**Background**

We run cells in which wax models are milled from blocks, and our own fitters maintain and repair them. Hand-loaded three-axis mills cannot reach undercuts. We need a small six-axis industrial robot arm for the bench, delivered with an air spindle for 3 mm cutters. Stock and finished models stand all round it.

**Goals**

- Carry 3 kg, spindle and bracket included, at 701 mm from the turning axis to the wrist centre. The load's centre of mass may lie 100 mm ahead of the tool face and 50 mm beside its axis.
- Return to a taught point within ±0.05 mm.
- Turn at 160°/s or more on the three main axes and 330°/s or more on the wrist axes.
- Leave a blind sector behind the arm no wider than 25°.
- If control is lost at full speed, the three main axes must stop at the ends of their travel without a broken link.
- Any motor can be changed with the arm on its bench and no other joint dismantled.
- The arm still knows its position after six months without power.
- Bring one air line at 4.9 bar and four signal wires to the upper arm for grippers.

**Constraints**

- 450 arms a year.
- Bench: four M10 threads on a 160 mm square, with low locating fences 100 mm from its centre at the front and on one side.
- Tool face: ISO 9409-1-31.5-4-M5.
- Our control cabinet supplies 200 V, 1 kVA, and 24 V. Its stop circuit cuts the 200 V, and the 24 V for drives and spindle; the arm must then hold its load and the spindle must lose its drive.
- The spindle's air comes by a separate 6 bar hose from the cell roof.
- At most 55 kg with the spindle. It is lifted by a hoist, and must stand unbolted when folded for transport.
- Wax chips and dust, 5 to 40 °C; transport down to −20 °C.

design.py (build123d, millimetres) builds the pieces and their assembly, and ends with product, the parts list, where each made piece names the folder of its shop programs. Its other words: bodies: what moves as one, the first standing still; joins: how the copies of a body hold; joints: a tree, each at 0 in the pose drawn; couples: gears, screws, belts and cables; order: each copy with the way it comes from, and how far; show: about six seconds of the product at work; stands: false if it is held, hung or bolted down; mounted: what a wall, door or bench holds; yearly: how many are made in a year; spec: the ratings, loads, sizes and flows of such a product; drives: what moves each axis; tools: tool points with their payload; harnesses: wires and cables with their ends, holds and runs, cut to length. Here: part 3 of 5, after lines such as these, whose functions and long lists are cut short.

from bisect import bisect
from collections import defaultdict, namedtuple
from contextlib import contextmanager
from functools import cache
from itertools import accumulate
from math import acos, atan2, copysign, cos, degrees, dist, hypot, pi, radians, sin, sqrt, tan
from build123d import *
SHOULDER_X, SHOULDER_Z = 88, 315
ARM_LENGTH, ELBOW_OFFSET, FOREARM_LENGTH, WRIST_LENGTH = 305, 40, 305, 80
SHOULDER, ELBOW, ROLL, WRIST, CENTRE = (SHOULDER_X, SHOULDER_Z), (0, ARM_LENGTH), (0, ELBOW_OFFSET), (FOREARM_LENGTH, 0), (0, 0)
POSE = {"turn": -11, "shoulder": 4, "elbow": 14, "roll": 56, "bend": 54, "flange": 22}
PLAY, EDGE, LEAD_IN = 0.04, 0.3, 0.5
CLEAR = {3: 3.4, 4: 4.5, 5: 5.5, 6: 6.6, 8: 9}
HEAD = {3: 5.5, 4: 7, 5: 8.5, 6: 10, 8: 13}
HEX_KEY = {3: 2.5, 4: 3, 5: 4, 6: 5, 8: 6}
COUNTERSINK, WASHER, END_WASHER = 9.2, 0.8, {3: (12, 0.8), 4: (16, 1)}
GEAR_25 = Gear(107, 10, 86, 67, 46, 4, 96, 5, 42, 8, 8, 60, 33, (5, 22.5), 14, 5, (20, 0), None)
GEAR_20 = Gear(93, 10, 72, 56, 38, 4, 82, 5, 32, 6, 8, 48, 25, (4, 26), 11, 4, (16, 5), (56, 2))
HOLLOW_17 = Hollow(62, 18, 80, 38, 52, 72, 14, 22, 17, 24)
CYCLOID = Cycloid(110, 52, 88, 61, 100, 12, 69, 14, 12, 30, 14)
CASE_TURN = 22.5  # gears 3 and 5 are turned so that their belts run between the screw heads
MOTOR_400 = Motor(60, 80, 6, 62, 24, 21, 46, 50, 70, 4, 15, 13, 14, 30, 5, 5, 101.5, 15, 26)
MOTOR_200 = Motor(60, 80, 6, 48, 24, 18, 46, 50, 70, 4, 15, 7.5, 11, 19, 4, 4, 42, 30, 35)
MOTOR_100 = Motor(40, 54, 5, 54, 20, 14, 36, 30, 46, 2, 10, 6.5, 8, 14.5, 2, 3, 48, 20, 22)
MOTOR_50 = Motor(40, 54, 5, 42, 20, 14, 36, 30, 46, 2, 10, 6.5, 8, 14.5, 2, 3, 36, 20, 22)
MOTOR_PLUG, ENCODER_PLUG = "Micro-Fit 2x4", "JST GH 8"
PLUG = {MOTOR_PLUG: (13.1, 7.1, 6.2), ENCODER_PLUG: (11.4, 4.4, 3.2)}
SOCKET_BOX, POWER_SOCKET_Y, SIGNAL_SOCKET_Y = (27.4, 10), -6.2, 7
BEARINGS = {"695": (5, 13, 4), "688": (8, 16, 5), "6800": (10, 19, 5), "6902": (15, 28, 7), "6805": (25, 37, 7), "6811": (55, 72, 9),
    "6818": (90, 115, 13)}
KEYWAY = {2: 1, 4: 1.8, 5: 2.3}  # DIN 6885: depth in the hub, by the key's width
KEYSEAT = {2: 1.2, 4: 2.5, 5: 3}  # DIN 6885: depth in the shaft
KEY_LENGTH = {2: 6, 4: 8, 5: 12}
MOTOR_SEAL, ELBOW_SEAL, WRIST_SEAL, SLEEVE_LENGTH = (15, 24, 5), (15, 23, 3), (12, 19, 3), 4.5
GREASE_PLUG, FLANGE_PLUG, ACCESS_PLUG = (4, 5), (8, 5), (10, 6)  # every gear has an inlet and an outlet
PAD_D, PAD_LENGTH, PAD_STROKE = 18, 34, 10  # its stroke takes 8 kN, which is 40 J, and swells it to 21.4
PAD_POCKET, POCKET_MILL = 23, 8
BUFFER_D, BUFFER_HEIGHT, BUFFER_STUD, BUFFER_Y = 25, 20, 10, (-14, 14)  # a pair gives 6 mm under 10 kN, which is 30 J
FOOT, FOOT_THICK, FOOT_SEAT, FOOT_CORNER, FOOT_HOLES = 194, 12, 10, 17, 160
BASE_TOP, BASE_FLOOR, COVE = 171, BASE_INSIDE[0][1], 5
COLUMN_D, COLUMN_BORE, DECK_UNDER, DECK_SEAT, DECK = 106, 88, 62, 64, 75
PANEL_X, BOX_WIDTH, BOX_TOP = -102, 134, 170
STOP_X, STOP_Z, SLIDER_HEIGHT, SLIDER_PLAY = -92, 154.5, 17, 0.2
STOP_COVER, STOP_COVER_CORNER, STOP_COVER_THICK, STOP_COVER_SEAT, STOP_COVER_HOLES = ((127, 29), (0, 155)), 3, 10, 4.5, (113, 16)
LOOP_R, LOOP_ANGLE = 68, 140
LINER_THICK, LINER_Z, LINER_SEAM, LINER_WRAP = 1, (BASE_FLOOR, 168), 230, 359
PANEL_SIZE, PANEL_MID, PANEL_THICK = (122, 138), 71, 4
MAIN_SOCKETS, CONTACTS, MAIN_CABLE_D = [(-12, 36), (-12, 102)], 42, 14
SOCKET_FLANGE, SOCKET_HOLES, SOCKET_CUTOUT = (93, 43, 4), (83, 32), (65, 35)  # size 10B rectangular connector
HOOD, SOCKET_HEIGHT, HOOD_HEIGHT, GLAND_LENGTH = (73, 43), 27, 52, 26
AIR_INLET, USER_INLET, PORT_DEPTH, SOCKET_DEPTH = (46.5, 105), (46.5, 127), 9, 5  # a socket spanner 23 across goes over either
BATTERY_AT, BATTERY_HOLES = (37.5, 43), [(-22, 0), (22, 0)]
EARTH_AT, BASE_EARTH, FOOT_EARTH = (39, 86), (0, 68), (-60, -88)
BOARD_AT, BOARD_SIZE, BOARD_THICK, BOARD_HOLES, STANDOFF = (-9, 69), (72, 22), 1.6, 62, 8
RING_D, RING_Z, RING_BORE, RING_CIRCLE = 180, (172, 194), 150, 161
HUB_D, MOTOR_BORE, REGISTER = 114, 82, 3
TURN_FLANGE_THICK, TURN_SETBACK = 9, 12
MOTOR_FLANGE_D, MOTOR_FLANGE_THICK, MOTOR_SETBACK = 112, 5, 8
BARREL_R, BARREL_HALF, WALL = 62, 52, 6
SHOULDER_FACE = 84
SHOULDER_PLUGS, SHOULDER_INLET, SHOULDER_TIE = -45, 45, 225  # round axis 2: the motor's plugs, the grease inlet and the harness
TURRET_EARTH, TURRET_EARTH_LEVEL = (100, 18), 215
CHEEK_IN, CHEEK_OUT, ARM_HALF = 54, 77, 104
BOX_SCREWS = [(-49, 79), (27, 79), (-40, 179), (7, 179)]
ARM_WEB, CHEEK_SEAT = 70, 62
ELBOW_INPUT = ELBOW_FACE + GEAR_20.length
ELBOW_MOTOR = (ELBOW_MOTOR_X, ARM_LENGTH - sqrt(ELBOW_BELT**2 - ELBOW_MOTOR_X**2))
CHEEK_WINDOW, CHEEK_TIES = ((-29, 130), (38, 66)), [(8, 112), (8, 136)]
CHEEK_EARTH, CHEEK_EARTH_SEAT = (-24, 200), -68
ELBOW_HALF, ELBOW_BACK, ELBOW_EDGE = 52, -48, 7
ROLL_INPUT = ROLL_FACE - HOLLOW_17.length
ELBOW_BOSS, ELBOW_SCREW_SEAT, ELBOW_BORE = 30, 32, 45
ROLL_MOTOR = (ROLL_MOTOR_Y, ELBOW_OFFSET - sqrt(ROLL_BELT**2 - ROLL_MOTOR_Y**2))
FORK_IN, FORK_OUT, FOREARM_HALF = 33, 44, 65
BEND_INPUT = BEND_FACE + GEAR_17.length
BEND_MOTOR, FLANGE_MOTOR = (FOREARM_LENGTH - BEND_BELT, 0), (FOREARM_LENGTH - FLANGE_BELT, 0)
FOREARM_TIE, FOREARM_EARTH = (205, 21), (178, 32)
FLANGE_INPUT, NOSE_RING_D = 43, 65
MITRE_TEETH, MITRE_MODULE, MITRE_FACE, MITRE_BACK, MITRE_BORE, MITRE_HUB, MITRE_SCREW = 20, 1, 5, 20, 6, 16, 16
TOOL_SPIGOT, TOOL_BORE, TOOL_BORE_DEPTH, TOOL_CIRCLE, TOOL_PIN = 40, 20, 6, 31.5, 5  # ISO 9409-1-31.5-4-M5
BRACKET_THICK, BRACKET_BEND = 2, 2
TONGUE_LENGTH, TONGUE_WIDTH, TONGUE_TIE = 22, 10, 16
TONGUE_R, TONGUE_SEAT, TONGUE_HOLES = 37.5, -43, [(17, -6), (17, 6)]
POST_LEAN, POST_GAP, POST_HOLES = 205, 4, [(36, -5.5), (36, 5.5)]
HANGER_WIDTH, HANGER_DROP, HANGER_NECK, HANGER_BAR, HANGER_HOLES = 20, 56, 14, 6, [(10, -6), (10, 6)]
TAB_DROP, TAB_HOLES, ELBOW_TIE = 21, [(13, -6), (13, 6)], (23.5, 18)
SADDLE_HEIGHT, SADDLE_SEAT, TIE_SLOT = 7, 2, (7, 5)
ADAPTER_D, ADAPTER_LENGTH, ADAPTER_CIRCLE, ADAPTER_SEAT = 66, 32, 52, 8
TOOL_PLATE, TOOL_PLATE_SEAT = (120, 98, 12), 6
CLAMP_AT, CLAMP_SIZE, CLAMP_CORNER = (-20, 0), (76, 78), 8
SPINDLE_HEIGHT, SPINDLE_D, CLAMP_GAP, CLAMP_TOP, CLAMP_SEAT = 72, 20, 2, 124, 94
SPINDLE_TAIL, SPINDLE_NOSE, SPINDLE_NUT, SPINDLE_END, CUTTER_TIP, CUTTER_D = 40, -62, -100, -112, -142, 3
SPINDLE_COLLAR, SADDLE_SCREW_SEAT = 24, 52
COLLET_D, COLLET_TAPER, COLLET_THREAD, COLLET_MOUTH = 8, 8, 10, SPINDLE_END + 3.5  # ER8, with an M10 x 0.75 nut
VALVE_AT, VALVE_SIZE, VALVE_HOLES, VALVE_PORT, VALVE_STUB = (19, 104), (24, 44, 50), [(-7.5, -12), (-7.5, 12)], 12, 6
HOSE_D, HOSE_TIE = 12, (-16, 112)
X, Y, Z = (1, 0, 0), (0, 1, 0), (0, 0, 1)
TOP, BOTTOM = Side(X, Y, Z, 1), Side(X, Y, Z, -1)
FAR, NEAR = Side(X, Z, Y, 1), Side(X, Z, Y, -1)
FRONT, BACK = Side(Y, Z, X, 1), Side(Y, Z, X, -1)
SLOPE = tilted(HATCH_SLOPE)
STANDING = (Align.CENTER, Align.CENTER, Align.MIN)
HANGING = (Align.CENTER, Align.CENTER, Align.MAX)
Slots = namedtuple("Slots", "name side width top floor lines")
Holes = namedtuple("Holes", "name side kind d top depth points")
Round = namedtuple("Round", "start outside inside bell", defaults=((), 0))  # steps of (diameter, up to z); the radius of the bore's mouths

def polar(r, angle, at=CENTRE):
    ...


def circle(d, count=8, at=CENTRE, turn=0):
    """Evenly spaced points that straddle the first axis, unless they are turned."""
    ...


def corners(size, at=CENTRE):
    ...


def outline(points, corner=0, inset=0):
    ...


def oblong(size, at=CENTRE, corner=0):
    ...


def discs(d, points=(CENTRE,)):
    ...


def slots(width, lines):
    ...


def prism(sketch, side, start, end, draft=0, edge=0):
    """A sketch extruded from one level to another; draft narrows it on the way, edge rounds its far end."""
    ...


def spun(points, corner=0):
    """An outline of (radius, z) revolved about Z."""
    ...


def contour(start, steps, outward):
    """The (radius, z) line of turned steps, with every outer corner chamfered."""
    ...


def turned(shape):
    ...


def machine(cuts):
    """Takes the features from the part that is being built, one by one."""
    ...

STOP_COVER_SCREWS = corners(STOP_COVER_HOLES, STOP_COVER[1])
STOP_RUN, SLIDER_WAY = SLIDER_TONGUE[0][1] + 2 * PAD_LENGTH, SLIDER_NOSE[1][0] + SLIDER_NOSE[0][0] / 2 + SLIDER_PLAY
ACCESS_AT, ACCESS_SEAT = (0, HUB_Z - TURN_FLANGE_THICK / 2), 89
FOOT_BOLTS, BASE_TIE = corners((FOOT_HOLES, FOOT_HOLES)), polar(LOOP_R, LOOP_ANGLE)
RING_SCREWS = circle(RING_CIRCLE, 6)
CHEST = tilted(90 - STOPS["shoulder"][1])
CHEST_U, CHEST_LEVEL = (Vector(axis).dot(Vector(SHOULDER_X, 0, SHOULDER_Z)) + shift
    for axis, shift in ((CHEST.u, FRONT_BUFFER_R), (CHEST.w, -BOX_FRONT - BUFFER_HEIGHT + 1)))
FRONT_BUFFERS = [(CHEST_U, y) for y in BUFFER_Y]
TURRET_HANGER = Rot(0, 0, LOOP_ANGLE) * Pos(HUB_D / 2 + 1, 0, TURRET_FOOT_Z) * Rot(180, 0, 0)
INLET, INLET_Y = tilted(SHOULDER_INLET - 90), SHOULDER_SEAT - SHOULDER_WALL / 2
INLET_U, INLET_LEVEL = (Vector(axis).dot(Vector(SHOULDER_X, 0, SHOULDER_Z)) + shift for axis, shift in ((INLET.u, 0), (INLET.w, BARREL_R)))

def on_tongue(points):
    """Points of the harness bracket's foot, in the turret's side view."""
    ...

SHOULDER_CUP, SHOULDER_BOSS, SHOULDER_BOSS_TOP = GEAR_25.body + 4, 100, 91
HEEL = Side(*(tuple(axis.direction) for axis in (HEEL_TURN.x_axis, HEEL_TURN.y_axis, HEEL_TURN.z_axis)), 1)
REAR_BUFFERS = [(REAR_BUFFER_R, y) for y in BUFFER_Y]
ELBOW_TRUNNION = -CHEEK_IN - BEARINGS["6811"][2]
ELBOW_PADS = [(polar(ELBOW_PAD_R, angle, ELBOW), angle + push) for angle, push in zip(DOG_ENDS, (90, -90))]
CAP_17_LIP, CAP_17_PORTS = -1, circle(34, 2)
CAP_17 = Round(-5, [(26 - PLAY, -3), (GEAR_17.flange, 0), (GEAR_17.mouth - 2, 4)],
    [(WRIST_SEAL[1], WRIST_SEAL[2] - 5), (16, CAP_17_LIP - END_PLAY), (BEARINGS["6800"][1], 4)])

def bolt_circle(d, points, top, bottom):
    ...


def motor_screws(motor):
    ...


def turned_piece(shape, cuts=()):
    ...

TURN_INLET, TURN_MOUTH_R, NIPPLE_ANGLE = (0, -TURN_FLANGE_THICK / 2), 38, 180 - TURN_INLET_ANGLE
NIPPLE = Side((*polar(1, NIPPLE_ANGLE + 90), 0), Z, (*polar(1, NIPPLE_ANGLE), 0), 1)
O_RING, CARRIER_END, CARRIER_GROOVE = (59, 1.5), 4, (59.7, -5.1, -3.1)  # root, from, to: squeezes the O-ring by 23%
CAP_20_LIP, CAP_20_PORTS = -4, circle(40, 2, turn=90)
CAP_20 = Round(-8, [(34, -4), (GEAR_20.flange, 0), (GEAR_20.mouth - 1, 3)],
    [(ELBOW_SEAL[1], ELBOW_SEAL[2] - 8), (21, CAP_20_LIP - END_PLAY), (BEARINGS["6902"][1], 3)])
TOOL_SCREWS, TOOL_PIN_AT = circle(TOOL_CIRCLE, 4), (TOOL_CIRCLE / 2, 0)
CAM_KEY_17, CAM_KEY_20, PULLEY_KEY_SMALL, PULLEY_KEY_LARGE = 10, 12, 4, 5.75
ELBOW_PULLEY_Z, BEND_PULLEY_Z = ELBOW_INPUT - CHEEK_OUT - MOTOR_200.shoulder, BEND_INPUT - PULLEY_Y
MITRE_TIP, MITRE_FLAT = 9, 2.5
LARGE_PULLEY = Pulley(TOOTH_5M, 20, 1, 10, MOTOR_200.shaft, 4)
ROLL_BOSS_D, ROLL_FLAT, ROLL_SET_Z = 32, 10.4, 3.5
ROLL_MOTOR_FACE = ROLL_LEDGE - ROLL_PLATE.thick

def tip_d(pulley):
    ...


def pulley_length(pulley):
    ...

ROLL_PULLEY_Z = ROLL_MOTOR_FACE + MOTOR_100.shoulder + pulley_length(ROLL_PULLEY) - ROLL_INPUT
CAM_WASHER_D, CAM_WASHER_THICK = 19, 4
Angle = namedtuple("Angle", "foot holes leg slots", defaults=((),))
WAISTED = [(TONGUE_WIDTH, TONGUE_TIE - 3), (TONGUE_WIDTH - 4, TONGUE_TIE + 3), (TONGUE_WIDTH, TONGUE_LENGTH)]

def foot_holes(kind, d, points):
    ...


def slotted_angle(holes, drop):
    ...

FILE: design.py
HANGER, TAB = slotted_angle(HANGER_HOLES, HANGER_DROP), slotted_angle(TAB_HOLES, TAB_DROP)
TONGUE = Angle([(TONGUE_WIDTH, 9), (24, 23)], foot_holes("tapped through", 4, TONGUE_HOLES), WAISTED)
POST = Angle([(TONGUE_WIDTH, 9), (20, 41)], foot_holes("cut", CLEAR[4], POST_HOLES), WAISTED)


def bent_angle(angle):
    t, (widest, foot), height = BRACKET_THICK, angle.foot[-1], angle.leg[-1][1]
    with BuildPart() as part:
        with BuildSketch(Plane.XZ) as section:
            add(outline([(0, 0), (foot, 0), (foot, t), (t, t), (t, height), (0, height)]))
            fillet(section.vertices().sort_by_distance((t, t, 0))[0], BRACKET_BEND)
            fillet(section.vertices().sort_by_distance((0, 0, 0))[0], BRACKET_BEND + t)
        extrude(amount=widest / 2, both=True)
        with BuildSketch(Plane.YZ):
            for (width, top), bottom in zip(angle.leg, [0, *(z for _, z in angle.leg)]):
                add(oblong((width, top - bottom), (0, (top + bottom) / 2)))
            for z in angle.slots:
                add(oblong(TIE_SLOT, (0, z), 1), mode=Mode.SUBTRACT)
        extrude(amount=foot, mode=Mode.INTERSECT)
        for (_, start), (width, end) in zip(angle.foot, angle.foot[1:]):
            add(prism(oblong((end - start, width), ((start + end) / 2, 0)), TOP, 0, t))
        machine([angle.holes])
    return part.part


def make_harness_tab():
    return bent_angle(TAB)


def make_harness_hanger():
    return bent_angle(HANGER)


def make_harness_bracket():
    return bent_angle(TONGUE)


def make_harness_post():
    return bent_angle(POST)


# ================================================================ spindle bracket
ADAPTER = Round(-4, [(TOOL_BORE - PLAY, 0), (ADAPTER_D, ADAPTER_LENGTH)], [(12, ADAPTER_LENGTH)])
PLATE_SCREWS = [polar(ADAPTER_CIRCLE / 2, angle) for angle in (0, 90, 180, 270)]
CLAMP_SCREWS = [(CLAMP_AT[0] + u, v) for u in (-30, 30) for v in (-31, 31)]
PLATE_DOWELS = [polar(27, angle) for angle in (45, 205)]  # the plate fits one way round
SADDLE_DOWELS, SADDLE_SCREWS = corners((60, 36), CLAMP_AT)[::3], [(CLAMP_AT[0], v) for v in (-31, 31)]
DOWEL_DEPTH, DOWEL_FLOAT = 7, 1
PLATE_TOP, SADDLE_TOP, CAP_UNDER = ADAPTER_LENGTH + TOOL_PLATE[2], SPINDLE_HEIGHT - CLAMP_GAP / 2, SPINDLE_HEIGHT + CLAMP_GAP / 2
CLAMP_BACK = CLAMP_AT[0] + CLAMP_SIZE[0] / 2
VALVE_SCREWS = [(VALVE_AT[0] + u, VALVE_AT[1] + v) for u, v in VALVE_HOLES]


def dowel_slot(side, level, first, second):
    """The first dowel of a pair places the plate; the second only clocks it, in a slot that points at the first"""
    heading = degrees(atan2(second[1] - first[1], second[0] - first[0]))
    line = tuple(polar(s * DOWEL_FLOAT, heading, second) for s in (-1, 1))
    return Slots("dowel slot", side, TOOL_PIN + PLAY / 2, level, level - side.out * (DOWEL_DEPTH + 0.5), [line])


ADAPTER_CUTS = [
    Holes("counterbores", TOP, "flat", 10, ADAPTER_LENGTH, ADAPTER_LENGTH - ADAPTER_SEAT, TOOL_SCREWS),
    bolt_circle(5, TOOL_SCREWS, ADAPTER_SEAT, 0),
    Holes("pin", TOP, "reamed", TOOL_PIN, ADAPTER_LENGTH, ADAPTER_LENGTH + 1, [TOOL_PIN_AT]),
    Holes("plate screws", TOP, "tapped", 5, ADAPTER_LENGTH, 12, PLATE_SCREWS),
    Holes("plate dowels", TOP, "reamed", TOOL_PIN, ADAPTER_LENGTH, DOWEL_DEPTH, PLATE_DOWELS),
]
TOOL_PLATE_CUTS = [
    Holes("counterbores", TOP, "flat", 10, PLATE_TOP, TOOL_PLATE[2] - TOOL_PLATE_SEAT, PLATE_SCREWS),
    bolt_circle(5, PLATE_SCREWS, ADAPTER_LENGTH + TOOL_PLATE_SEAT, ADAPTER_LENGTH),
    Holes("clamp screws", BOTTOM, "tapped through", 6, ADAPTER_LENGTH, TOOL_PLATE[2], CLAMP_SCREWS),
    Holes("saddle screws", BOTTOM, "tapped through", 5, ADAPTER_LENGTH, TOOL_PLATE[2], SADDLE_SCREWS),
    Holes("dowels", TOP, "reamed", TOOL_PIN, PLATE_TOP, TOOL_PLATE[2] + 1, [PLATE_DOWELS[0], SADDLE_DOWELS[0]]),
    dowel_slot(BOTTOM, ADAPTER_LENGTH, *PLATE_DOWELS),
    dowel_slot(TOP, PLATE_TOP, *SADDLE_DOWELS),
]
CLAMP_SADDLE_CUTS = [
    bolt_circle(6, CLAMP_SCREWS, SADDLE_TOP, PLATE_TOP),
    Holes("counterbores", TOP, "flat", 10, SADDLE_TOP, SADDLE_TOP - SADDLE_SCREW_SEAT, SADDLE_SCREWS),
    bolt_circle(5, SADDLE_SCREWS, SADDLE_SCREW_SEAT, PLATE_TOP),
    Holes("dowels", BOTTOM, "reamed", TOOL_PIN, PLATE_TOP, DOWEL_DEPTH, SADDLE_DOWELS),
]
CLAMP_CAP_CUTS = [
    Holes("counterbores", TOP, "flat", 11, CLAMP_TOP, CLAMP_TOP - CLAMP_SEAT, CLAMP_SCREWS),
    bolt_circle(6, CLAMP_SCREWS, CLAMP_SEAT, CAP_UNDER),
    Holes("valve and saddle screws", FRONT, "tapped", 4, CLAMP_BACK, 12, [*VALVE_SCREWS, HOSE_TIE]),
]


def make_tool_adapter():
    return turned_piece(ADAPTER, ADAPTER_CUTS)


def make_tool_plate():
    with BuildPart() as plate:
        with BuildSketch(Plane.XY.offset(ADAPTER_LENGTH)):
            RectangleRounded(*TOOL_PLATE[:2], CLAMP_CORNER / 2)
        extrude(amount=TOOL_PLATE[2])
        machine(TOOL_PLATE_CUTS)
    return plate.part


def clamp_half(bottom, top, cuts):
    with BuildPart() as half:
        with BuildSketch(Plane.XY.offset(bottom)), Locations(CLAMP_AT):
            RectangleRounded(*CLAMP_SIZE, CLAMP_CORNER)
        extrude(amount=top - bottom)
        add(prism(discs(SPINDLE_D, [(0, SPINDLE_HEIGHT)]), FRONT, SPINDLE_NOSE, SPINDLE_TAIL), mode=Mode.SUBTRACT)
        machine(cuts)
    return half.part

def make_clamp_saddle():
    return clamp_half(PLATE_TOP, SADDLE_TOP, CLAMP_SADDLE_CUTS)


def make_clamp_cap():
    return clamp_half(CAP_UNDER, CLAMP_TOP, CLAMP_CAP_CUTS)


# ================================================================ bought parts
def tube(d, bore, bottom, top):
    return spun([(bore / 2, bottom), (d / 2, bottom), (d / 2, top), (bore / 2, top)])


def hexagon(across, bottom, top):
    with BuildPart() as part:
        with BuildSketch(Plane.XY.offset(bottom)):
            RegularPolygon(across / 2, 6, major_radius=False)
        extrude(amount=top - bottom)
    return part.part


def socket_screw(d, length, head, top, key):
    tip = 0.12 * d
    with BuildPart() as screw:
        add(spun([(0, -length), (d / 2 - tip, -length), (d / 2, tip - length), *head, (0, top)]))
        add(hexagon(key, top - 0.45 * d, top), mode=Mode.SUBTRACT)
    return screw.part


@cache
def cap_screw(d, length):
    r = HEAD[d] / 2
    return socket_screw(d, length, [(d / 2, 0), (r, 0), (r, 0.9 * d), (r - 0.1 * d, d)], d, HEX_KEY[d])


@cache
def button_screw(d, length):
    return socket_screw(d, length, [(d / 2, 0), (0.95 * d, 0), (0.95 * d, 0.1 * d), (0.75 * d, 0.38 * d), (0.45 * d, 0.55 * d)], 0.55 * d,
        HEX_KEY[d] - 0.5)


@cache
def sunk_screw(d, length):
    return socket_screw(d, length, [(d / 2, -0.62 * d), (1.12 * d, 0)], 0, HEX_KEY[d] - 0.5)


@cache
def set_screw(d, length):
    return socket_screw(d, length, [(d / 2, 0)], 0, d / 2)


def grease_nipple():
    d, length = GREASE_PLUG
    with BuildPart() as nipple:
        add([turned(Round(-length, [(d, 1)])), hexagon(5, 0, 2.5)])
        add(spun([(0, -length), (0.6, -length), (0.6, 1.2), (1.9, 2.5), (0, 2.5)]), mode=Mode.SUBTRACT)
    return nipple.part


@cache
def dowel(d, length):
    return turned(Round(0, [(d, length)]))


@cache
def parallel_key(key):
    run = (KEY_LENGTH[key] - key) / 2
    return prism(slots(key, [((0, -run), (0, run))]), FRONT, 0, key)


@cache
def bearing_ring(size, inner):
    bore, d, width = BEARINGS[size]
    race = bore + 0.32 * (d - bore)
    groove = [(race / 2, 0), (race / 2, 0.3 * width), (race / 2 - 0.4, width / 2), (race / 2, 0.7 * width), (race / 2, width)]
    if inner:
        return spun(groove + contour(0, [(bore, width)], -1)[::-1])
    return spun(contour(0, [(d, width)], 1) + [(r + 0.03, z) for r, z in groove[::-1]])


@cache
def stop_pad():
    return spun([(0, 0), (PAD_D / 2, 0), (PAD_D / 2, PAD_LENGTH), (0, PAD_LENGTH)], POCKET_MILL / 2)


@cache
def buffer():
    return turned(Round(-BUFFER_STUD, [(6, 0), (BUFFER_D, BUFFER_HEIGHT)]))


@cache
def shaft_seal(size):
    """Its lip faces +z."""
    r, outside, width = size[0] / 2, size[1] / 2, size[2]
    return spun([(outside, 0), (outside, width), (outside - 1, width), (outside - 1, 1), (r + 1.6, 1), (r + 1, width), (r, width),
        (r, width - 1), (r + 0.6, 0)])


def end_washer(d):
    return tube(END_WASHER[d][0], d + 0.2, 0, END_WASHER[d][1])


def seal_sleeve(bore, seal):
    return turned(Round(0, [(seal[0], SLEEVE_LENGTH)], [(bore, SLEEVE_LENGTH)]))


def o_ring():
    with BuildPart() as ring:
        Torus(sum(O_RING) / 2, O_RING[1] / 2)
    return ring.part


def raceway(r, z):
    """The vee between the rings of a crossed roller bearing."""
    return [(r, z - 2.5), (r + 2.5, z), (r, z + 2.5)]


@cache
def gear_case(gear):
    """Circular spline and outer ring of the crossed roller bearing."""
    end, cup, out = gear.length - gear.proud, gear.mouth / 2, gear.output / 2 + 0.03
    rim, spline = (gear.flange - PLAY) / 2, gear.floor * 0.55 if cup < out else gear.floor + 0.5
    mouth = [(cup, 0)]
    if gear.pilot:
        pilot, high = (gear.pilot[0] - PLAY / 2) / 2, gear.pilot[1]
        mouth = [(cup, -high), (pilot - EDGE, -high), (pilot, EDGE - high), (pilot, 0)]
    with BuildPart() as case:
        add(spun([*mouth, (rim, 0), (rim, gear.thick), ((gear.body - PLAY) / 2, gear.thick),
            ((gear.body - PLAY) / 2, end - EDGE), (gear.body / 2 - EDGE, end), (out, end), *raceway(out, (gear.floor + end) / 2)[::-1],
            (out, spline), (cup, spline)]))
        with Locations(*circle(gear.case_circle)):
            Cylinder(CLEAR[gear.case_screw] / 2, gear.thick, align=STANDING, mode=Mode.SUBTRACT)
    return case.part


def output_depth(gear):
    return gear.length - gear.floor - 1


@cache
def gear_output(gear):
    """Flexspline cup, inner ring of the bearing and output flange."""
    cup, out, (nose, wide) = gear.mouth / 2 - 0.05, (gear.output - PLAY) / 2, gear.nose
    bore = [(nose / 2 - 1.5, gear.length), (nose / 2 - 1.5, gear.cam[1] + wide),
        (nose / 2, gear.cam[1] + wide)] if wide else [(nose / 2, gear.length)]
    with BuildPart() as output:
        add(spun([(cup - 0.6, gear.cam[0]), (cup, gear.cam[0]), (cup, gear.floor), (out, gear.floor),
            *raceway(out, (gear.floor + gear.length - gear.proud) / 2), (out, gear.length - EDGE), (out - EDGE, gear.length), *bore,
            (nose / 2, gear.floor - 0.5), (cup - 0.6, gear.floor - 0.5)]))
        with Locations(*[(x, y, gear.length) for x, y in circle(gear.out_circle, gear.out_count)]):
            Cylinder(gear.out_screw / 2, output_depth(gear), align=HANGING, mode=Mode.SUBTRACT)
    return output.part


@cache
def gear_cam(gear):
    (start, end), r, hub = gear.cam, gear.mouth / 2 - 0.7, gear.bore * 0.9
    nose = [(hub, end - 2), (gear.bore / 2 + 0.6, end - 2), (gear.bore / 2 + 0.6, end - 0.1),
        (gear.bore / 2, end - 0.1)] if gear.nose[1] else [(hub, end), (gear.bore / 2, end)]
    with BuildPart() as cam:
        add(spun([(gear.bore / 2, start), (r, start), (r, gear.floor / 2), (hub, gear.floor / 2), *nose]))
        Box(gear.bore / 2 + KEYWAY[gear.key], gear.key, end, align=(Align.MIN, Align.CENTER, Align.MIN), mode=Mode.SUBTRACT)
    return cam.part


def cycloid_case():
    """Pin ring, with the raceways of the main bearing at both ends."""
    g, r, bore = CYCLOID, (CYCLOID.case - PLAY) / 2, CYCLOID.output / 2 + 0.03
    with BuildPart() as case:
        add(spun([*contour(0, [(2 * r, g.case_length)], 1)[::-1], (bore, 0), *raceway(bore, 8), *raceway(bore, g.case_length - 8),
            (bore, g.case_length)]))
        with Locations(*circle(g.case_circle, g.case_count)):
            Hole(CLEAR[5] / 2)
    return case.part


def cycloid_output():
    g, r, bore = CYCLOID, (CYCLOID.output - PLAY) / 2, CYCLOID.hub / 2 + 0.04
    with BuildPart() as output:
        add(spun([(bore, 1), (r, 1), *raceway(r, 8), *raceway(r, g.case_length - 8), (r, g.length - EDGE), (r - EDGE, g.length), (bore, g.length),
            *raceway(bore, g.case_length / 2)[::-1]]))
        with Locations(*[(x, y, g.length) for x, y in circle(g.out_circle, g.out_count)]):
            Cylinder(3, g.out_depth, align=HANGING, mode=Mode.SUBTRACT)
    return output.part


def cycloid_input():
    g = CYCLOID
    with BuildPart() as shaft:
        add(turned(Round(MOTOR_400.shoulder - TURN_SETBACK, [(g.hub, g.case_length)], [(g.bore, g.case_length)])))
        add(spun(raceway(g.hub / 2, g.case_length / 2)))
        Box(g.bore / 2 + KEYWAY[MOTOR_400.key], MOTOR_400.key, g.length, align=(Align.MIN, Align.CENTER, Align.MIN), mode=Mode.SUBTRACT)
    return shaft.part


HOLLOW_PORTS = circle(38, 2, turn=90)


def hollow_case():
    g, r = HOLLOW_17, (HOLLOW_17.case - PLAY) / 2
    with BuildPart() as case:
        add(spun([(g.shaft / 2 + 0.04, 0), (r - EDGE, 0), (r, EDGE), (r, g.case_length - 1), (28, g.case_length - 1), *raceway(28, 25), (28, 31),
            (22, 31), (22, 7), (g.shaft / 2 + 0.04, 7)]))
        with Locations(*circle(g.case_circle)):
            Cylinder(1.5, 7, align=STANDING, mode=Mode.SUBTRACT)
        with Locations(*HOLLOW_PORTS):
            Cylinder(GREASE_PLUG[0] / 2, 7, align=STANDING, mode=Mode.SUBTRACT)
    return case.part


def hollow_output():
    """Hat-shaped flexspline, outer ring of the bearing and output flange."""
    g, r, bore = HOLLOW_17, (HOLLOW_17.output - PLAY) / 2, HOLLOW_17.shaft / 2 + 0.04
    with BuildPart() as output:
        add(spun([(28.05, g.case_length), (r, g.case_length), (r, g.length - EDGE), (r - EDGE, g.length), (g.bore / 2, g.length),
            (g.bore / 2, g.length - 1), (bore, g.length - 1), (bore, 32), (21.4, 32), (21.4, 9), (21.95, 9), (21.95, 32), (28.05, 32),
            *raceway(28.05, 25)[::-1]]))
        with Locations(*circle(g.out_circle, 12)):
            Cylinder(CLEAR[3] / 2, g.length, align=STANDING, mode=Mode.SUBTRACT)
            Cylinder(3, g.length - g.grip, align=STANDING, mode=Mode.SUBTRACT)
    return output.part


def hollow_cam():
    g = HOLLOW_17
    with BuildPart() as cam:
        add(tube(g.shaft - 0.02, g.bore, -g.tail, g.length - 2) + tube(42.7, g.bore, 9, 16))
        for side in (FRONT, FAR):
            add(prism(oblong((10, 8), (0, ROLL_PULLEY_Z - ROLL_SET_Z)), side, ROLL_FLAT, g.shaft), mode=Mode.SUBTRACT)
    return cam.part


def socket_mouths(motor):
    z = -motor.socket
    return [(MOTOR_PLUG, (motor.mouth, POWER_SOCKET_Y, z)), (ENCODER_PLUG, (motor.mouth, SIGNAL_SOCKET_Y, z))]


def motor_rear(motor):
    return -motor.stator - motor.brake - motor.encoder


@cache
def motor_stator(motor):
    """Frame and winding, with the brake and the encoder behind them."""
    rear, journal, brake = motor_rear(motor), motor.neck / 2 + 0.04, -motor.stator - motor.brake
    with BuildPart() as stator:
        with BuildSketch() as frame:
            Rectangle(motor.square, motor.square)
            Circle(motor.corner / 2, mode=Mode.INTERSECT)
        extrude(amount=-motor.stator)
        add(prism(slots(9.5, [(p, (2 * p[0], 2 * p[1])) for p in circle(motor.circle, 4)]), TOP, -motor.flange, -motor.stator), mode=Mode.SUBTRACT)
        add(prism(discs(CLEAR[4], motor_screws(motor)), TOP, 0, -motor.flange), mode=Mode.SUBTRACT)
        Cylinder((motor.pilot - PLAY) / 2, 2.5, align=STANDING)
        add(turned(Round(brake, [(motor.cap, 1 - motor.stator)])))
        add(prism(discs(motor.cap - 2), TOP, brake, rear, edge=5))
        air, disc = motor.square / 4 + 0.5, motor.cap / 2 - 4
        add(spun([(0, 3), (journal, 3), (journal, -7), (air, -7), (air, 7 - motor.stator), (journal, 7 - motor.stator), (journal, brake + 8),
            (disc, brake + 8), (disc, brake + 4), (4, brake + 4), (4, brake - 2), (disc, brake - 2), (disc, brake - 6), (0, brake - 6)]),
            mode=Mode.SUBTRACT)
        with Locations((motor.mouth, 0, -motor.socket)):
            Box(motor.mouth - motor.root, *SOCKET_BOX, align=(Align.MAX, Align.CENTER, Align.CENTER))
        for plug, mouth in socket_mouths(motor):
            with Locations(mouth):
                Box(PLUG[plug][2], *PLUG[plug][:2], align=(Align.MAX, Align.CENTER, Align.CENTER), mode=Mode.SUBTRACT)
    return stator.part


@cache
def motor_rotor(motor):
    """Shaft with its keyseat, magnets, brake disc and encoder disc."""
    neck, seat, brake = motor.neck / 2, motor.shaft / 2 - 0.01, -motor.stator - motor.brake
    magnets, disc = motor.square / 4, motor.cap / 2 - 5
    with BuildPart() as rotor:
        add(spun([(0, motor.end), (seat - EDGE, motor.end), (seat, motor.end - EDGE), (seat, motor.shoulder), (neck, motor.shoulder), (neck, -7.1),
            (magnets, -7.1), (magnets, 7.1 - motor.stator), (neck, 7.1 - motor.stator), (neck, brake + 7.5), (disc, brake + 7.5), (disc, brake + 4.5),
            (3, brake + 4.5), (3, brake - 3), (disc, brake - 3), (disc, brake - 4.5), (0, brake - 4.5)]))
        with Locations((motor.shaft / 2 - KEYSEAT[motor.key], 0, (motor.shoulder + motor.end) / 2)):
            add(parallel_key(motor.key), mode=Mode.SUBTRACT)
        with Locations((0, 0, motor.end)):
            Cylinder(motor.end_screw / 2, 2 * motor.end_screw, align=HANGING, mode=Mode.SUBTRACT)
    return rotor.part


def timing_belt(driver, driven, centres):
    """Lies round a pulley at the origin and one along +x; the teeth that are in mesh are left off"""
    tooth, (r0, r1) = driver.tooth, (tip_d(p) / 2 for p in (driver, driven))
    touch = degrees(acos((r0 - r1) / centres))
    with BuildPart() as belt:
        with BuildSketch():
            for grown, mode in ((tooth.back, Mode.ADD), (0, Mode.SUBTRACT)):
                near, far = ([polar(r + grown, angle, at) for angle in (touch, middle, -touch)]
                    for r, middle, at in ((r0, 180, CENTRE), (r1, 0, (centres, 0))))
                with BuildLine():
                    ThreePointArc(*near)
                    Line(near[2], far[2])
                    ThreePointArc(*far[::-1])
                    Line(far[0], near[0])
                make_face(mode=mode)
            free = range(4, int(dist(near[0], far[0]) / tooth.pitch) - 3)
            with Locations(*[Location(polar(k * tooth.pitch, s * (touch - 90), near[1 - s]), s * (touch - 90) + 90 + 90 * s) for k in free
                for s in (1, -1)]):
                Trapezoid(1.2 * tooth.groove, 1.6 * tooth.back, 70)
        extrude(amount=tooth.width)
    return belt.part


@cache
def mitre_gear():
    """Straight teeth whose cone has its apex at the origin."""
    m, r, cone = MITRE_MODULE, MITRE_TEETH * MITRE_MODULE / 2, sqrt(0.5)
    small = 1 - MITRE_FACE * cone / r
    heel = lambda h, f=1: (f * (r + h * m * cone), f * (r - h * m * cone))
    flank = [(-1.25, 0.45), (-0.6, 0.66), (0, 0.83), (0.5, 1.06), (1, 1.37), (1.2, 1.5)]
    gap = [(heel(h)[0], s * w * m, heel(h)[1]) for s in (1, -1) for h, w in flank[::s]]
    space = Solid.make_loft([Wire.make_polygon([Vector(p) * f for p in gap]) for f in (small - 0.05, 1.05)], ruled=True)
    with BuildPart() as gear:
        add(spun([(MITRE_BORE / 2, heel(-2, small)[1]), heel(-2, small), heel(1, small), heel(1), (MITRE_HUB / 2, 2 * r - MITRE_HUB / 2),
            (MITRE_HUB / 2, MITRE_BACK), (MITRE_BORE / 2, MITRE_BACK)]))
        add([space.rotate(Axis.Z, k * 360 / MITRE_TEETH) for k in range(MITRE_TEETH)], mode=Mode.SUBTRACT)
        add(prism(discs(3, [(0, MITRE_SCREW)]), FRONT, 0, MITRE_HUB), mode=Mode.SUBTRACT)
    return gear.part


@cache
def tie_saddle():
    with BuildPart() as saddle:
        Box(15, 10, SADDLE_HEIGHT, align=STANDING)
        with Locations((0, 0, SADDLE_SEAT)):
            Cylinder(4, SADDLE_HEIGHT, align=STANDING, mode=Mode.SUBTRACT)
        with Locations((0, 0, SADDLE_HEIGHT - 2.2)):
            Box(15, 5, 1.6, mode=Mode.SUBTRACT)
        Hole(CLEAR[4] / 2)
    return saddle.part


@cache
def main_socket():
    """Bulkhead housing with its insert and locking lever."""
    with BuildPart() as socket:
        add(prism(oblong(SOCKET_FLANGE, corner=4) - discs(CLEAR[4], corners(SOCKET_HOLES)), TOP, 0, SOCKET_FLANGE[2]))
        add(prism(oblong((HOOD[0] - 2, HOOD[1] - 4), corner=4), TOP, 0, SOCKET_HEIGHT))
        Box(SOCKET_CUTOUT[0] - 8, SOCKET_CUTOUT[1] - 6, PANEL_THICK, align=HANGING)
        with Locations((0, 0, SOCKET_HEIGHT)):
            Box(57, 29, 12, align=HANGING, mode=Mode.SUBTRACT)
        for s in (1, -1):
            add(prism(discs(8, [(0, 16)]), FRONT, s * 30, s * (HOOD[0] / 2 + 1)))
            add(prism(slots(12, [((0, 16), (0, SOCKET_HEIGHT + 8))]), FRONT, s * (HOOD[0] / 2 + 0.3), s * (HOOD[0] / 2 + 3)))
    return socket.part


@cache
def main_plug():
    with BuildPart() as plug:
        add(prism(oblong(HOOD, corner=5), TOP, 0, HOOD_HEIGHT, 2, 4))
        Box(56.9, 28.9, 11.5, align=HANGING)
        with Locations((0, 0, HOOD_HEIGHT)):
            Cylinder(10, 10, align=HANGING, mode=Mode.SUBTRACT)
    return plug.part


@cache
def cable_gland():
    with BuildPart() as gland:
        add(spun([(0, -8), (10, -8), (10, 8), (11, 8), (11, GLAND_LENGTH - 4), (9, GLAND_LENGTH), (0, GLAND_LENGTH)]))
        add([hexagon(24, 0, 5), hexagon(23, 11, 19)])
        Hole(MAIN_CABLE_D / 2 + 0.1)
    return gland.part


@cache
def air_port():
    """A panel fitting with an M12 x 1 thread behind its hexagon."""
    with BuildPart() as fitting:
        add(turned(Round(-PORT_DEPTH, [(12, 0), (13, 10)])) + hexagon(15, 0, 4))
        add([tube(6, 0, 2, 10), tube(4, 0, -PORT_DEPTH, 2)], mode=Mode.SUBTRACT)
    return fitting.part


@cache
def user_socket():
    """Goes in from behind with its wires on, and has its nut outside, so that a cover comes off without it."""
    with BuildPart() as socket:
        add(turned(Round(-SOCKET_DEPTH, [(12, 14)])) + hexagon(15, -3, 0))
        add(tube(9, 0, 6, 14), mode=Mode.SUBTRACT)
    return socket.part


@cache
def bulkhead_nut():
    return hexagon(15, 0, 3) - tube(12, 0, 0, 3)


def battery_pack():
    with BuildPart() as pack:
        add(prism(slots(8, [BATTERY_HOLES]) - discs(CLEAR[3], BATTERY_HOLES), TOP, 0, 3))
        add(prism(oblong((30, 17), corner=2), TOP, 0, 17))
    return pack.part


def make_battery_board():
    with BuildPart() as board:
        with BuildSketch():
            Rectangle(*BOARD_SIZE)
            with GridLocations(BOARD_HOLES, 0, 2, 1):
                Circle(1.6, mode=Mode.SUBTRACT)
        extrude(amount=BOARD_THICK)
    return board.part


def spindle_body():
    """Its collar stops against the clamp's front."""
    r, collar, front = SPINDLE_D / 2, SPINDLE_COLLAR / 2, CLAMP_BACK - CLAMP_SIZE[0]
    return spun([(4.04, SPINDLE_NUT), (7, SPINDLE_NUT), (8.5, SPINDLE_NUT + 12), (8.5, SPINDLE_NOSE), (collar, SPINDLE_NOSE), (collar, front),
        (r, front), (r, SPINDLE_TAIL - 10), (5, SPINDLE_TAIL - 8), (5, SPINDLE_TAIL), (2, SPINDLE_TAIL), (2, 11), (7.1, 11), (7.1, -30.1),
        (4.04, -30.1)])


def collet_cone(depth):
    return COLLET_D / 2 - depth * tan(radians(COLLET_TAPER)), COLLET_MOUTH + depth


COLLET_NOSE = [collet_cone(-1.5), (3, SPINDLE_END)]


def spindle_shaft():
    nose, rest = COLLET_THREAD / 2, SPINDLE_END + 15
    return spun([collet_cone(10.5), collet_cone(0), (nose, COLLET_MOUTH), (nose, SPINDLE_NUT - 0.1), (4, SPINDLE_NUT - 0.1), (4, -30), (7, -30),
        (7, 10), (0, 10), (0, rest), (collet_cone(10.5)[0], rest)])


def collet():
    """Slit from both ends; the nut drives it into the shaft's taper, which closes it on the shank."""
    bore = CUTTER_D / 2
    with BuildPart() as part:
        add(spun([(bore, COLLET_MOUTH + 10), collet_cone(10), *COLLET_NOSE, (bore, SPINDLE_END)]))
        for turn, z in ((0, SPINDLE_END), (60, SPINDLE_END + 3)):
            with Locations((0, 0, z)), PolarLocations(COLLET_D / 2 - 1, 3, turn):
                Box(4, 0.3, 10.5, align=STANDING, mode=Mode.SUBTRACT)
    return part.part


def collet_nut():
    bore, back = COLLET_THREAD / 2, SPINDLE_NUT - 1
    with BuildPart() as nut:
        add(spun([*COLLET_NOSE, (5, SPINDLE_END), (7, SPINDLE_END + 3), (7, back), (bore, back), (bore, COLLET_NOSE[0][1])]))
        add(hexagon(13, SPINDLE_END, back), mode=Mode.INTERSECT)
    return nut.part


def cutter():
    return turned(Round(CUTTER_TIP, [(CUTTER_D, SPINDLE_END + 15)]))


def air_valve():
    """Body with its exhaust port, solenoid coil, throttle knob and two hose stubs."""
    wide, long, high = VALVE_SIZE
    with BuildPart() as valve:
        add(prism(oblong((wide, long), corner=2), TOP, 0, high))
        add(prism(oblong((wide - 2, 24), (0, -long / 2 - 8), 3), TOP, high - 22, high + 4, edge=2))
        add(prism(discs(14, [(0, high - 12)]), FAR, long / 2, long / 2 + 22, edge=2))
        for s, d in ((1, 16), (-1, 12)):
            add(prism(discs(d, [(0, VALVE_PORT)]), FAR, s * long / 2, s * (long / 2 + VALVE_STUB)))
        add(prism(discs(6, [(0, VALVE_PORT)]), FAR, -long, long), mode=Mode.SUBTRACT)
        add(prism(discs(4, [(0, VALVE_PORT + 10)]), FRONT, 0, wide), mode=Mode.SUBTRACT)
        with Locations(*VALVE_HOLES):
            Hole(CLEAR[4] / 2)
    return valve.part


# ================================================================ frames
def frame(origin, x, z):
    return Plane(origin, x, z).location


def on(side, point, level):
    return side.at(point, level).location


def point(place, *at):
    return [round(v, 3) for v in (place * Pos(*at)).position]


def way(place, direction=Z):
    return [round(v, 6) for v in (place * Pos(*direction)).position - place.position]


FLIP, DOWN = Rot(180, 0, 0), (0, 0, -1)
GROUND = Location()
TURRET = Rot(0, 0, POSE["turn"])
ARM = TURRET * Pos(SHOULDER_X, 0, SHOULDER_Z) * Rot(0, POSE["shoulder"], 0)
HOUSING = ARM * Pos(0, 0, ARM_LENGTH) * Rot(0, POSE["elbow"], 0)
FOREARM = HOUSING * Pos(0, 0, ELBOW_OFFSET) * Rot(POSE["roll"], 0, 0)
HAND = FOREARM * Pos(FOREARM_LENGTH, 0, 0) * Rot(0, POSE["bend"], 0)
TOOL = HAND * on(FRONT, CENTRE, WRIST_LENGTH) * Rot(0, 0, POSE["flange"])

# Each gear's case and output; z runs from the input face toward the output.
GEAR_1 = TURRET * frame((0, 0, DECK + CYCLOID.length), (-1, 0, 0), DOWN), on(BOTTOM, CENTRE, DECK + CYCLOID.length)
GEAR_2 = TURRET * on(FAR, SHOULDER, SHOULDER_FACE - GEAR_25.length) * Rot(0, 0, -SHOULDER_PLUGS), ARM * on(FAR, CENTRE, SHOULDER_FACE - GEAR_25.length)
GEAR_3 = ARM * on(NEAR, ELBOW, ELBOW_INPUT) * Rot(0, 0, CASE_TURN), HOUSING * on(NEAR, CENTRE, ELBOW_INPUT)
GEAR_4 = HOUSING * on(FRONT, ROLL, ROLL_INPUT), FOREARM * on(FRONT, CENTRE, ROLL_INPUT)
GEAR_5 = FOREARM * on(NEAR, WRIST, BEND_INPUT) * Rot(0, 0, CASE_TURN), HAND * on(NEAR, CENTRE, BEND_INPUT)
GEAR_6 = HAND * on(FRONT, CENTRE, FLANGE_INPUT), TOOL * Pos(0, 0, FLANGE_INPUT - WRIST_LENGTH)
CROSS_AXIS = HAND * on(NEAR, CENTRE, 0)
CROSS = CROSS_AXIS * Rot(0, 0, 180 / MITRE_TEETH)
MOTORS = {
    "turn": ("400 W", MOTOR_400, GEAR_1[0] * Pos(0, 0, -TURN_SETBACK), "turret"),
    "shoulder": ("400 W", MOTOR_400, GEAR_2[0] * Pos(0, 0, -MOTOR_SETBACK), "turret"),
    "elbow": ("200 W", MOTOR_200, ARM * on(FAR, ELBOW_MOTOR, CHEEK_OUT) * Rot(0, 0, 90), "lower arm"),
    "roll": ("100 W", MOTOR_100, HOUSING * on(FRONT, ROLL_MOTOR, ROLL_MOTOR_FACE) * Rot(0, 0, 90), "elbow housing"),
    "bend": ("50 W", MOTOR_50, FOREARM * on(FAR, BEND_MOTOR, FORK_OUT) * Rot(0, 0, 90), "forearm"),
    "flange": ("50 W", MOTOR_50, FOREARM * on(NEAR, FLANGE_MOTOR, -FORK_OUT) * Rot(0, 0, -90), "forearm"),
}
PANEL = frame((PANEL_X, 0, 0), (0, -1, 0), (-1, 0, 0))
SPINDLE = TOOL * on(FRONT, (0, SPINDLE_HEIGHT), 0)
VALVE = TOOL * on(FRONT, VALVE_AT, CLAMP_BACK)
BATTERY = PANEL * on(BOTTOM, BATTERY_AT, 0) * Rot(0, 0, 90)
SHOULDER_BRACKET = TURRET * on(NEAR, SHOULDER, TONGUE_SEAT + BRACKET_THICK) * Rot(0, 0, SHOULDER_TIE) * Pos(TONGUE_R, 0, 0)
ELBOW_TAB = HOUSING * on(FRONT, ELBOW_TIE, ELBOW_BACK - BRACKET_THICK)
ROLL_POST = HOUSING * on(BACK, ROLL, ELBOW_BACK) * Rot(0, 0, -POST_LEAN) * Pos(POST_GAP, 0, 0)
FOREARM_TAB = FOREARM * frame((FOREARM_TIE[0], -FORK_OUT - BRACKET_THICK, FOREARM_TIE[1]), Z, Y)


# ================================================================ copies, in the order of assembly
PLACES, BODIES, STEPS, JOINS, DRIVE = defaultdict(list), defaultdict(list), [[]], [], defaultdict(dict)


def copies(piece, body, *places):
    names = [f"{piece}-{len(PLACES[piece]) + k + 1}" for k in range(len(places))]
    PLACES[piece] += places
    BODIES[body] += names
    return names


def step(names, come, travel):
    STEPS[-1].append({"put": names, "from": come, "travel": travel} if STEPS[-1] else {"put": names})


def put(piece, body, *places, come=Z, travel=40):
    """Copies that come from a direction of their own frame."""
    names = copies(piece, body, *places)
    step(names, way(places[0], come), travel)
    return names[0]


@contextmanager
def bench(name, come, travel):
    STEPS.append([])
    yield
    steps = STEPS.pop()
    STEPS[-1].append({"group": name, "steps": steps})
    step([f"@{name}"], come, travel)


def screws(piece, body, place, side, points, level, travel=45):
    return put(piece, body, *[place * on(side, p, level) for p in points], travel=travel)


def earth_screw(body, place, side, at, level, screw="Screw M4x8"):
    """Stands off its seat by the thickness of a ring terminal."""
    screws("Washer M4", body, place, side, [at], level + side.out * WASHER, 70)
    screws(screw, body, place, side, [at], level + side.out * 2 * WASHER, 70)


def seal(piece, body, place, seat, come=DOWN):
    JOINS.append([put(piece, body, place, come=come), seat, "press"])


def bearing(size, place, shaft, housing, come=Z):
    rings = copies(f"Bearing {size} inner ring", shaft, place) + copies(f"Bearing {size} outer ring", housing, place)
    step(rings, way(place, come), 60)
    return rings


def key(size, body, place, d, z):
    put(f"Key {size}x{size}", body, place * Pos(d / 2 - KEYSEAT[size], 0, z), come=X, travel=15)


def servomotor(axis):
    size, motor, place, body = MOTORS[axis]
    DRIVE[axis]["motor"] = copies(f"Motor {size} stator", body, place) + copies(f"Motor {size} rotor", f"{axis} rotor", place)
    step(DRIVE[axis]["motor"], way(place, DOWN), 50)


def motor_key(axis):
    _, motor, place, _ = MOTORS[axis]
    key(motor.key, f"{axis} rotor", place, motor.shaft, (motor.shoulder + motor.end) / 2)


def fix_motor(axis):
    _, motor, place, body = MOTORS[axis]
    washer = WASHER * (motor in (MOTOR_50, MOTOR_100))
    if washer:
        screws("Washer M4", body, place, BOTTOM, motor_screws(motor), -motor.flange, 120)
    screws("Screw M4x12" if motor is MOTOR_400 else "Screw M4x10", body, place, BOTTOM, motor_screws(motor), -motor.flange - washer, 120)


def shaft_drive(axis, name, gear, places, body, driven, shaft, sealed=True):
    """A gear whose wave generator sits on an input shaft in two bearings, closed by a cap; gear 6 shares the mitres' grease."""
    (case, output), fast = places, f"{axis} input"
    size, nose, main, cap, cam_key, lip, ports = (("Elbow", "688", "6902", CAP_20, CAM_KEY_20, CAP_20_LIP, CAP_20_PORTS) if gear is GEAR_20
        else ("Wrist", "695", "6800", CAP_17, CAM_KEY_17, CAP_17_LIP, CAP_17_PORTS))
    step(copies(f"{name} case", body, case) + copies(f"{name} output", driven, output), way(case, DOWN), 50)
    bearing(nose, case * Pos(0, 0, gear.cam[1]), fast, driven, DOWN)
    with bench(f"{axis} input shaft", way(case, DOWN), 50):
        put(shaft, fast, case)
        key(gear.key, fast, case, gear.bore, cam_key)
        put(f"{name} wave generator", fast, case)
    bearing(main, case * Pos(0, 0, lip), fast, body, DOWN)
    lid = put(f"{size} input cap", body, case, come=DOWN)
    if sealed:
        put(f"{size} seal sleeve", fast, case * Pos(0, 0, lip - SLEEVE_LENGTH), come=DOWN)
        seal(f"{size} seal", body, case * Pos(0, 0, cap.start), lid)
        screws("Grease plug", body, case, BOTTOM, ports, cap.outside[0][1])


def pulley(size, body, place, kind="pulley"):
    name, d, screw = ("Elbow", 4, "Button screw M4x8") if size is LARGE_PULLEY else ("Wrist", 3, "Button screw M3x6")
    wheel = put(f"{name} {kind}", body, place)
    put(f"End washer M{d}", body, place * Pos(0, 0, pulley_length(size)))
    put(screw, body, place * Pos(0, 0, pulley_length(size) + END_WASHER[d][1]))
    return wheel


def belt_motor(axis, name, plate, plate_place, size, screw):
    _, motor, place, body = MOTORS[axis]
    with bench(f"{axis} motor", way(plate_place), 130):
        put(name, body, plate_place)
        servomotor(axis)
        fix_motor(axis)
        motor_key(axis)
        DRIVE[axis]["driver"] = pulley(size, f"{axis} rotor", place * Pos(0, 0, motor.shoulder), "motor pulley")
    screws("Washer M4", body, plate_place, TOP, plate.slots, plate.thick, 100)
    screws(screw, body, plate_place, TOP, plate.slots, plate.thick + WASHER, 100)


def belt(axis, name, size, toward):
    """An endless belt is hooked, slack, over the driven pulley's flange."""
    _, motor, place, body = MOTORS[axis]
    x, y, _ = (place.inverse() * toward).position
    names = copies(name, body, place * Pos(0, 0, motor.shoulder + size.flange + 0.5) * Rot(0, 0, degrees(atan2(y, x))))
    STEPS[-1].append({"put": names, "in_place": "wound"})
    DRIVE[axis]["belt"] = names[0]


def mitre(body, place):
    put("Mitre gear", body, place, come=DOWN)
    screws("Set screw M3x5", body, place, FRONT, [(0, MITRE_SCREW)], MITRE_FLAT + 5)


# Base
BASE_SADDLE = on(TOP, BASE_TIE, BASE_FLOOR) * Rot(0, 0, LOOP_ANGLE)
put("Base", "base", GROUND)
JOINS.append([put("Floor liner", "base", on(TOP, CENTRE, BASE_FLOOR), travel=180), "Base-1", "glue"])
JOINS.append([put("Trough liner", "base", Rot(0, 0, LINER_SEAM), travel=180), "Base-1", "glue"])
put("Tie saddle", "base", BASE_SADDLE, travel=180)
put("Button screw M4x8", "base", BASE_SADDLE * Pos(0, 0, SADDLE_SEAT), travel=180)
earth_screw("base", GROUND, BACK, BASE_EARTH, -COLUMN_D / 2)
screws("Washer M4", "base", GROUND, TOP, [FOOT_EARTH], FOOT_THICK)
screws("Screw M4x8", "base", GROUND, TOP, [FOOT_EARTH], FOOT_THICK + WASHER)
screws("Grease plug", "base", GROUND, BOTTOM, [CENTRE], DECK_SEAT, 80)
for pad_side in (FAR, NEAR):
    pad_place = on(pad_side, (STOP_X, STOP_Z), pad_side.out * (STOP_RUN / 2 - PAD_LENGTH))
    JOINS.append([put("Stop pad", "base", pad_place, come=(-1, 0, 0)), "Base-1", "glue"])
put("Stop slider", "base", GROUND, come=(-1, 0, 0))
put("Stop cover", "base", PANEL)
screws("Screw M5x16", "base", PANEL, TOP, STOP_COVER_SCREWS, STOP_COVER_SEAT)

# Turret with drive 1 and gear 2, bolted to the base's column
with bench("turret", Z, 120):
    put("Turret", "turret", TURRET)
    put("Stop ring", "turret", TURRET, come=DOWN, travel=70)
    screws("Countersunk screw M4x12", "turret", TURRET, BOTTOM, RING_SCREWS, RING_Z[0] + 0.12)
    screws("Buffer", "turret", TURRET, CHEST, FRONT_BUFFERS, CHEST_LEVEL)
    earth_screw("turret", TURRET, SLOPE, TURRET_EARTH, TURRET_EARTH_LEVEL)
    put("Harness hanger", "turret", TURRET * TURRET_HANGER)
    screws("Screw M3x6", "turret", TURRET * TURRET_HANGER, TOP, HANGER_HOLES, BRACKET_THICK, 60)
    STEPS[-1].append({"put": copies("Harness bracket", "turret", SHOULDER_BRACKET),
        "path": [way(SHOULDER_BRACKET, (-30, 0, 0)), way(SHOULDER_BRACKET, (0, 0, 50))]})
    screws("Countersunk screw M4x12", "turret", TURRET, NEAR, on_tongue(TONGUE_HOLES), 0.12 - BARREL_HALF)
    with bench("turn drive", way(GEAR_1[0]), 160):
        seal("Motor seal", "turret", GEAR_1[0] * Pos(0, 0, -1 - MOTOR_SEAL[2]), put("Turn motor flange", "turret", GEAR_1[0]), Z)
        screws("Grease nipple", "turret", GEAR_1[0], NIPPLE, [TURN_INLET], HUB_D / 2)
        servomotor("turn")
        fix_motor("turn")
        motor_key("turn")
        step(copies("Gear 1 case", "turret", GEAR_1[0]) + copies("Gear 1 output", "base", GEAR_1[1])
            + copies("Gear 1 eccentric", "turn rotor", GEAR_1[0]), way(GEAR_1[0]), 50)
    screws("Screw M5x70", "turret", GEAR_1[0], TOP, circle(CYCLOID.case_circle, CYCLOID.case_count), CYCLOID.case_length, 90)
    put("Motor flange", "turret", GEAR_2[0])
    step(copies("Gear 2 case", "turret", GEAR_2[0]) + copies("Gear 2 output", "lower arm", GEAR_2[1]), way(GEAR_2[0]), 50)
    screws("Screw M5x25", "turret", GEAR_2[0], TOP, circle(GEAR_25.case_circle), GEAR_25.thick, 70)
    screws("Grease plug", "turret", TURRET, INLET, [(INLET_U, INLET_Y)], INLET_LEVEL - 0.5)
screws("Access plug", "base", GROUND, FAR, [ACCESS_AT], ACCESS_SEAT - 0.5)
screws("Screw M6x20", "base", GROUND, BOTTOM, circle(CYCLOID.out_circle, CYCLOID.out_count), DECK_SEAT, 110)

# Lower arm with gear 3 and the elbow housing; the cable cheek closes the fork
with bench("lower arm", way(ARM, Y), 180):
    put("Lower arm", "lower arm", ARM)
    with bench("elbow gear", way(ARM, Y), 60):
        shaft_drive("elbow", "Gear 3", GEAR_20, GEAR_3, "lower arm", "elbow housing", "Elbow shaft")
        key(4, "elbow input", GEAR_3[0], LARGE_PULLEY.bore, ELBOW_PULLEY_Z - PULLEY_KEY_LARGE)
        DRIVE["elbow"]["driven"] = pulley(LARGE_PULLEY, "elbow input", GEAR_3[0] * Pos(0, 0, ELBOW_PULLEY_Z) * FLIP)
    screws("Screw M5x25", "lower arm", GEAR_3[0], BOTTOM, circle(GEAR_20.case_circle), -4)
    put("Elbow housing", "elbow housing", HOUSING, come=(0, -1, 0), travel=130)
    screws("Screw M6x16", "elbow housing", HOUSING, NEAR, circle(GEAR_20.out_circle), ELBOW_SCREW_SEAT, 120)
    JOINS.append([put("Elbow bush", "elbow housing", HOUSING * on(FAR, CENTRE, ELBOW_TRUNNION), come=DOWN), "Elbow housing-1", "press"])
    screws("Buffer", "lower arm", ARM, HEEL, REAR_BUFFERS, -BUFFER_HEIGHT)
screws("Screw M8x16", "lower arm", ARM, FAR, circle(GEAR_25.out_circle), SHOULDER_BOSS_TOP)
screws("Grease plug", "lower arm", ARM, FAR, [CENTRE], SHOULDER_BOSS_TOP)
# The two bearings alone place the cheek, so that its screws are tightened with no side load on them
bearing("6818", ARM * on(NEAR, CENTRE, -CHEEK_IN), "turret", "lower arm")
bearing("6811", ARM * on(NEAR, ELBOW, -CHEEK_IN), "elbow housing", "lower arm")
with bench("cheek", way(ARM, (0, -1, 0)), 40):
    put("Cable cheek", "lower arm", ARM)
    for (pad_x, pad_z), pad_way in ELBOW_PADS:
        pad_place = ARM * Pos(pad_x, -CHEEK_IN - PAD_D / 2, pad_z) * Rot(0, 90 - pad_way, 0)
        JOINS.append([put("Stop pad", "lower arm", pad_place, come=Y), "Cable cheek-1", "glue"])
screws("Screw M6x20", "lower arm", ARM, NEAR, BOX_SCREWS, -CHEEK_SEAT)
screws("Tie saddle", "lower arm", ARM, NEAR, CHEEK_TIES, -CHEEK_SEAT)
screws("Button screw M4x8", "lower arm", ARM, NEAR, CHEEK_TIES, -CHEEK_SEAT - SADDLE_SEAT)
earth_screw("lower arm", ARM, NEAR, CHEEK_EARTH, CHEEK_EARTH_SEAT)

# Motor 2 goes in, and is changed, through the turret's hollow trunnion, with its seals and the wave generator on its shaft
with bench("shoulder motor", way(GEAR_2[0], DOWN), 150):
    servomotor("shoulder")
    with bench("shoulder seals", way(GEAR_2[0]), 40):
        seal("Motor seal", "turret", GEAR_2[0] * Pos(0, 0, CARRIER_END - MOTOR_SEAL[2]), put("Seal carrier", "turret", GEAR_2[0]), Z)
        put("O-ring", "turret", GEAR_2[0] * Pos(0, 0, sum(CARRIER_GROOVE[1:]) / 2))
    motor_key("shoulder")
    put("Gear 2 wave generator", "shoulder rotor", GEAR_2[0])
    put("Cam retainer", "shoulder rotor", GEAR_2[0] * Pos(0, 0, GEAR_25.cam[1]))
    put("Screw M5x12", "shoulder rotor", GEAR_2[0] * Pos(0, 0, GEAR_25.cam[1] + CAM_WASHER_THICK))
fix_motor("shoulder")
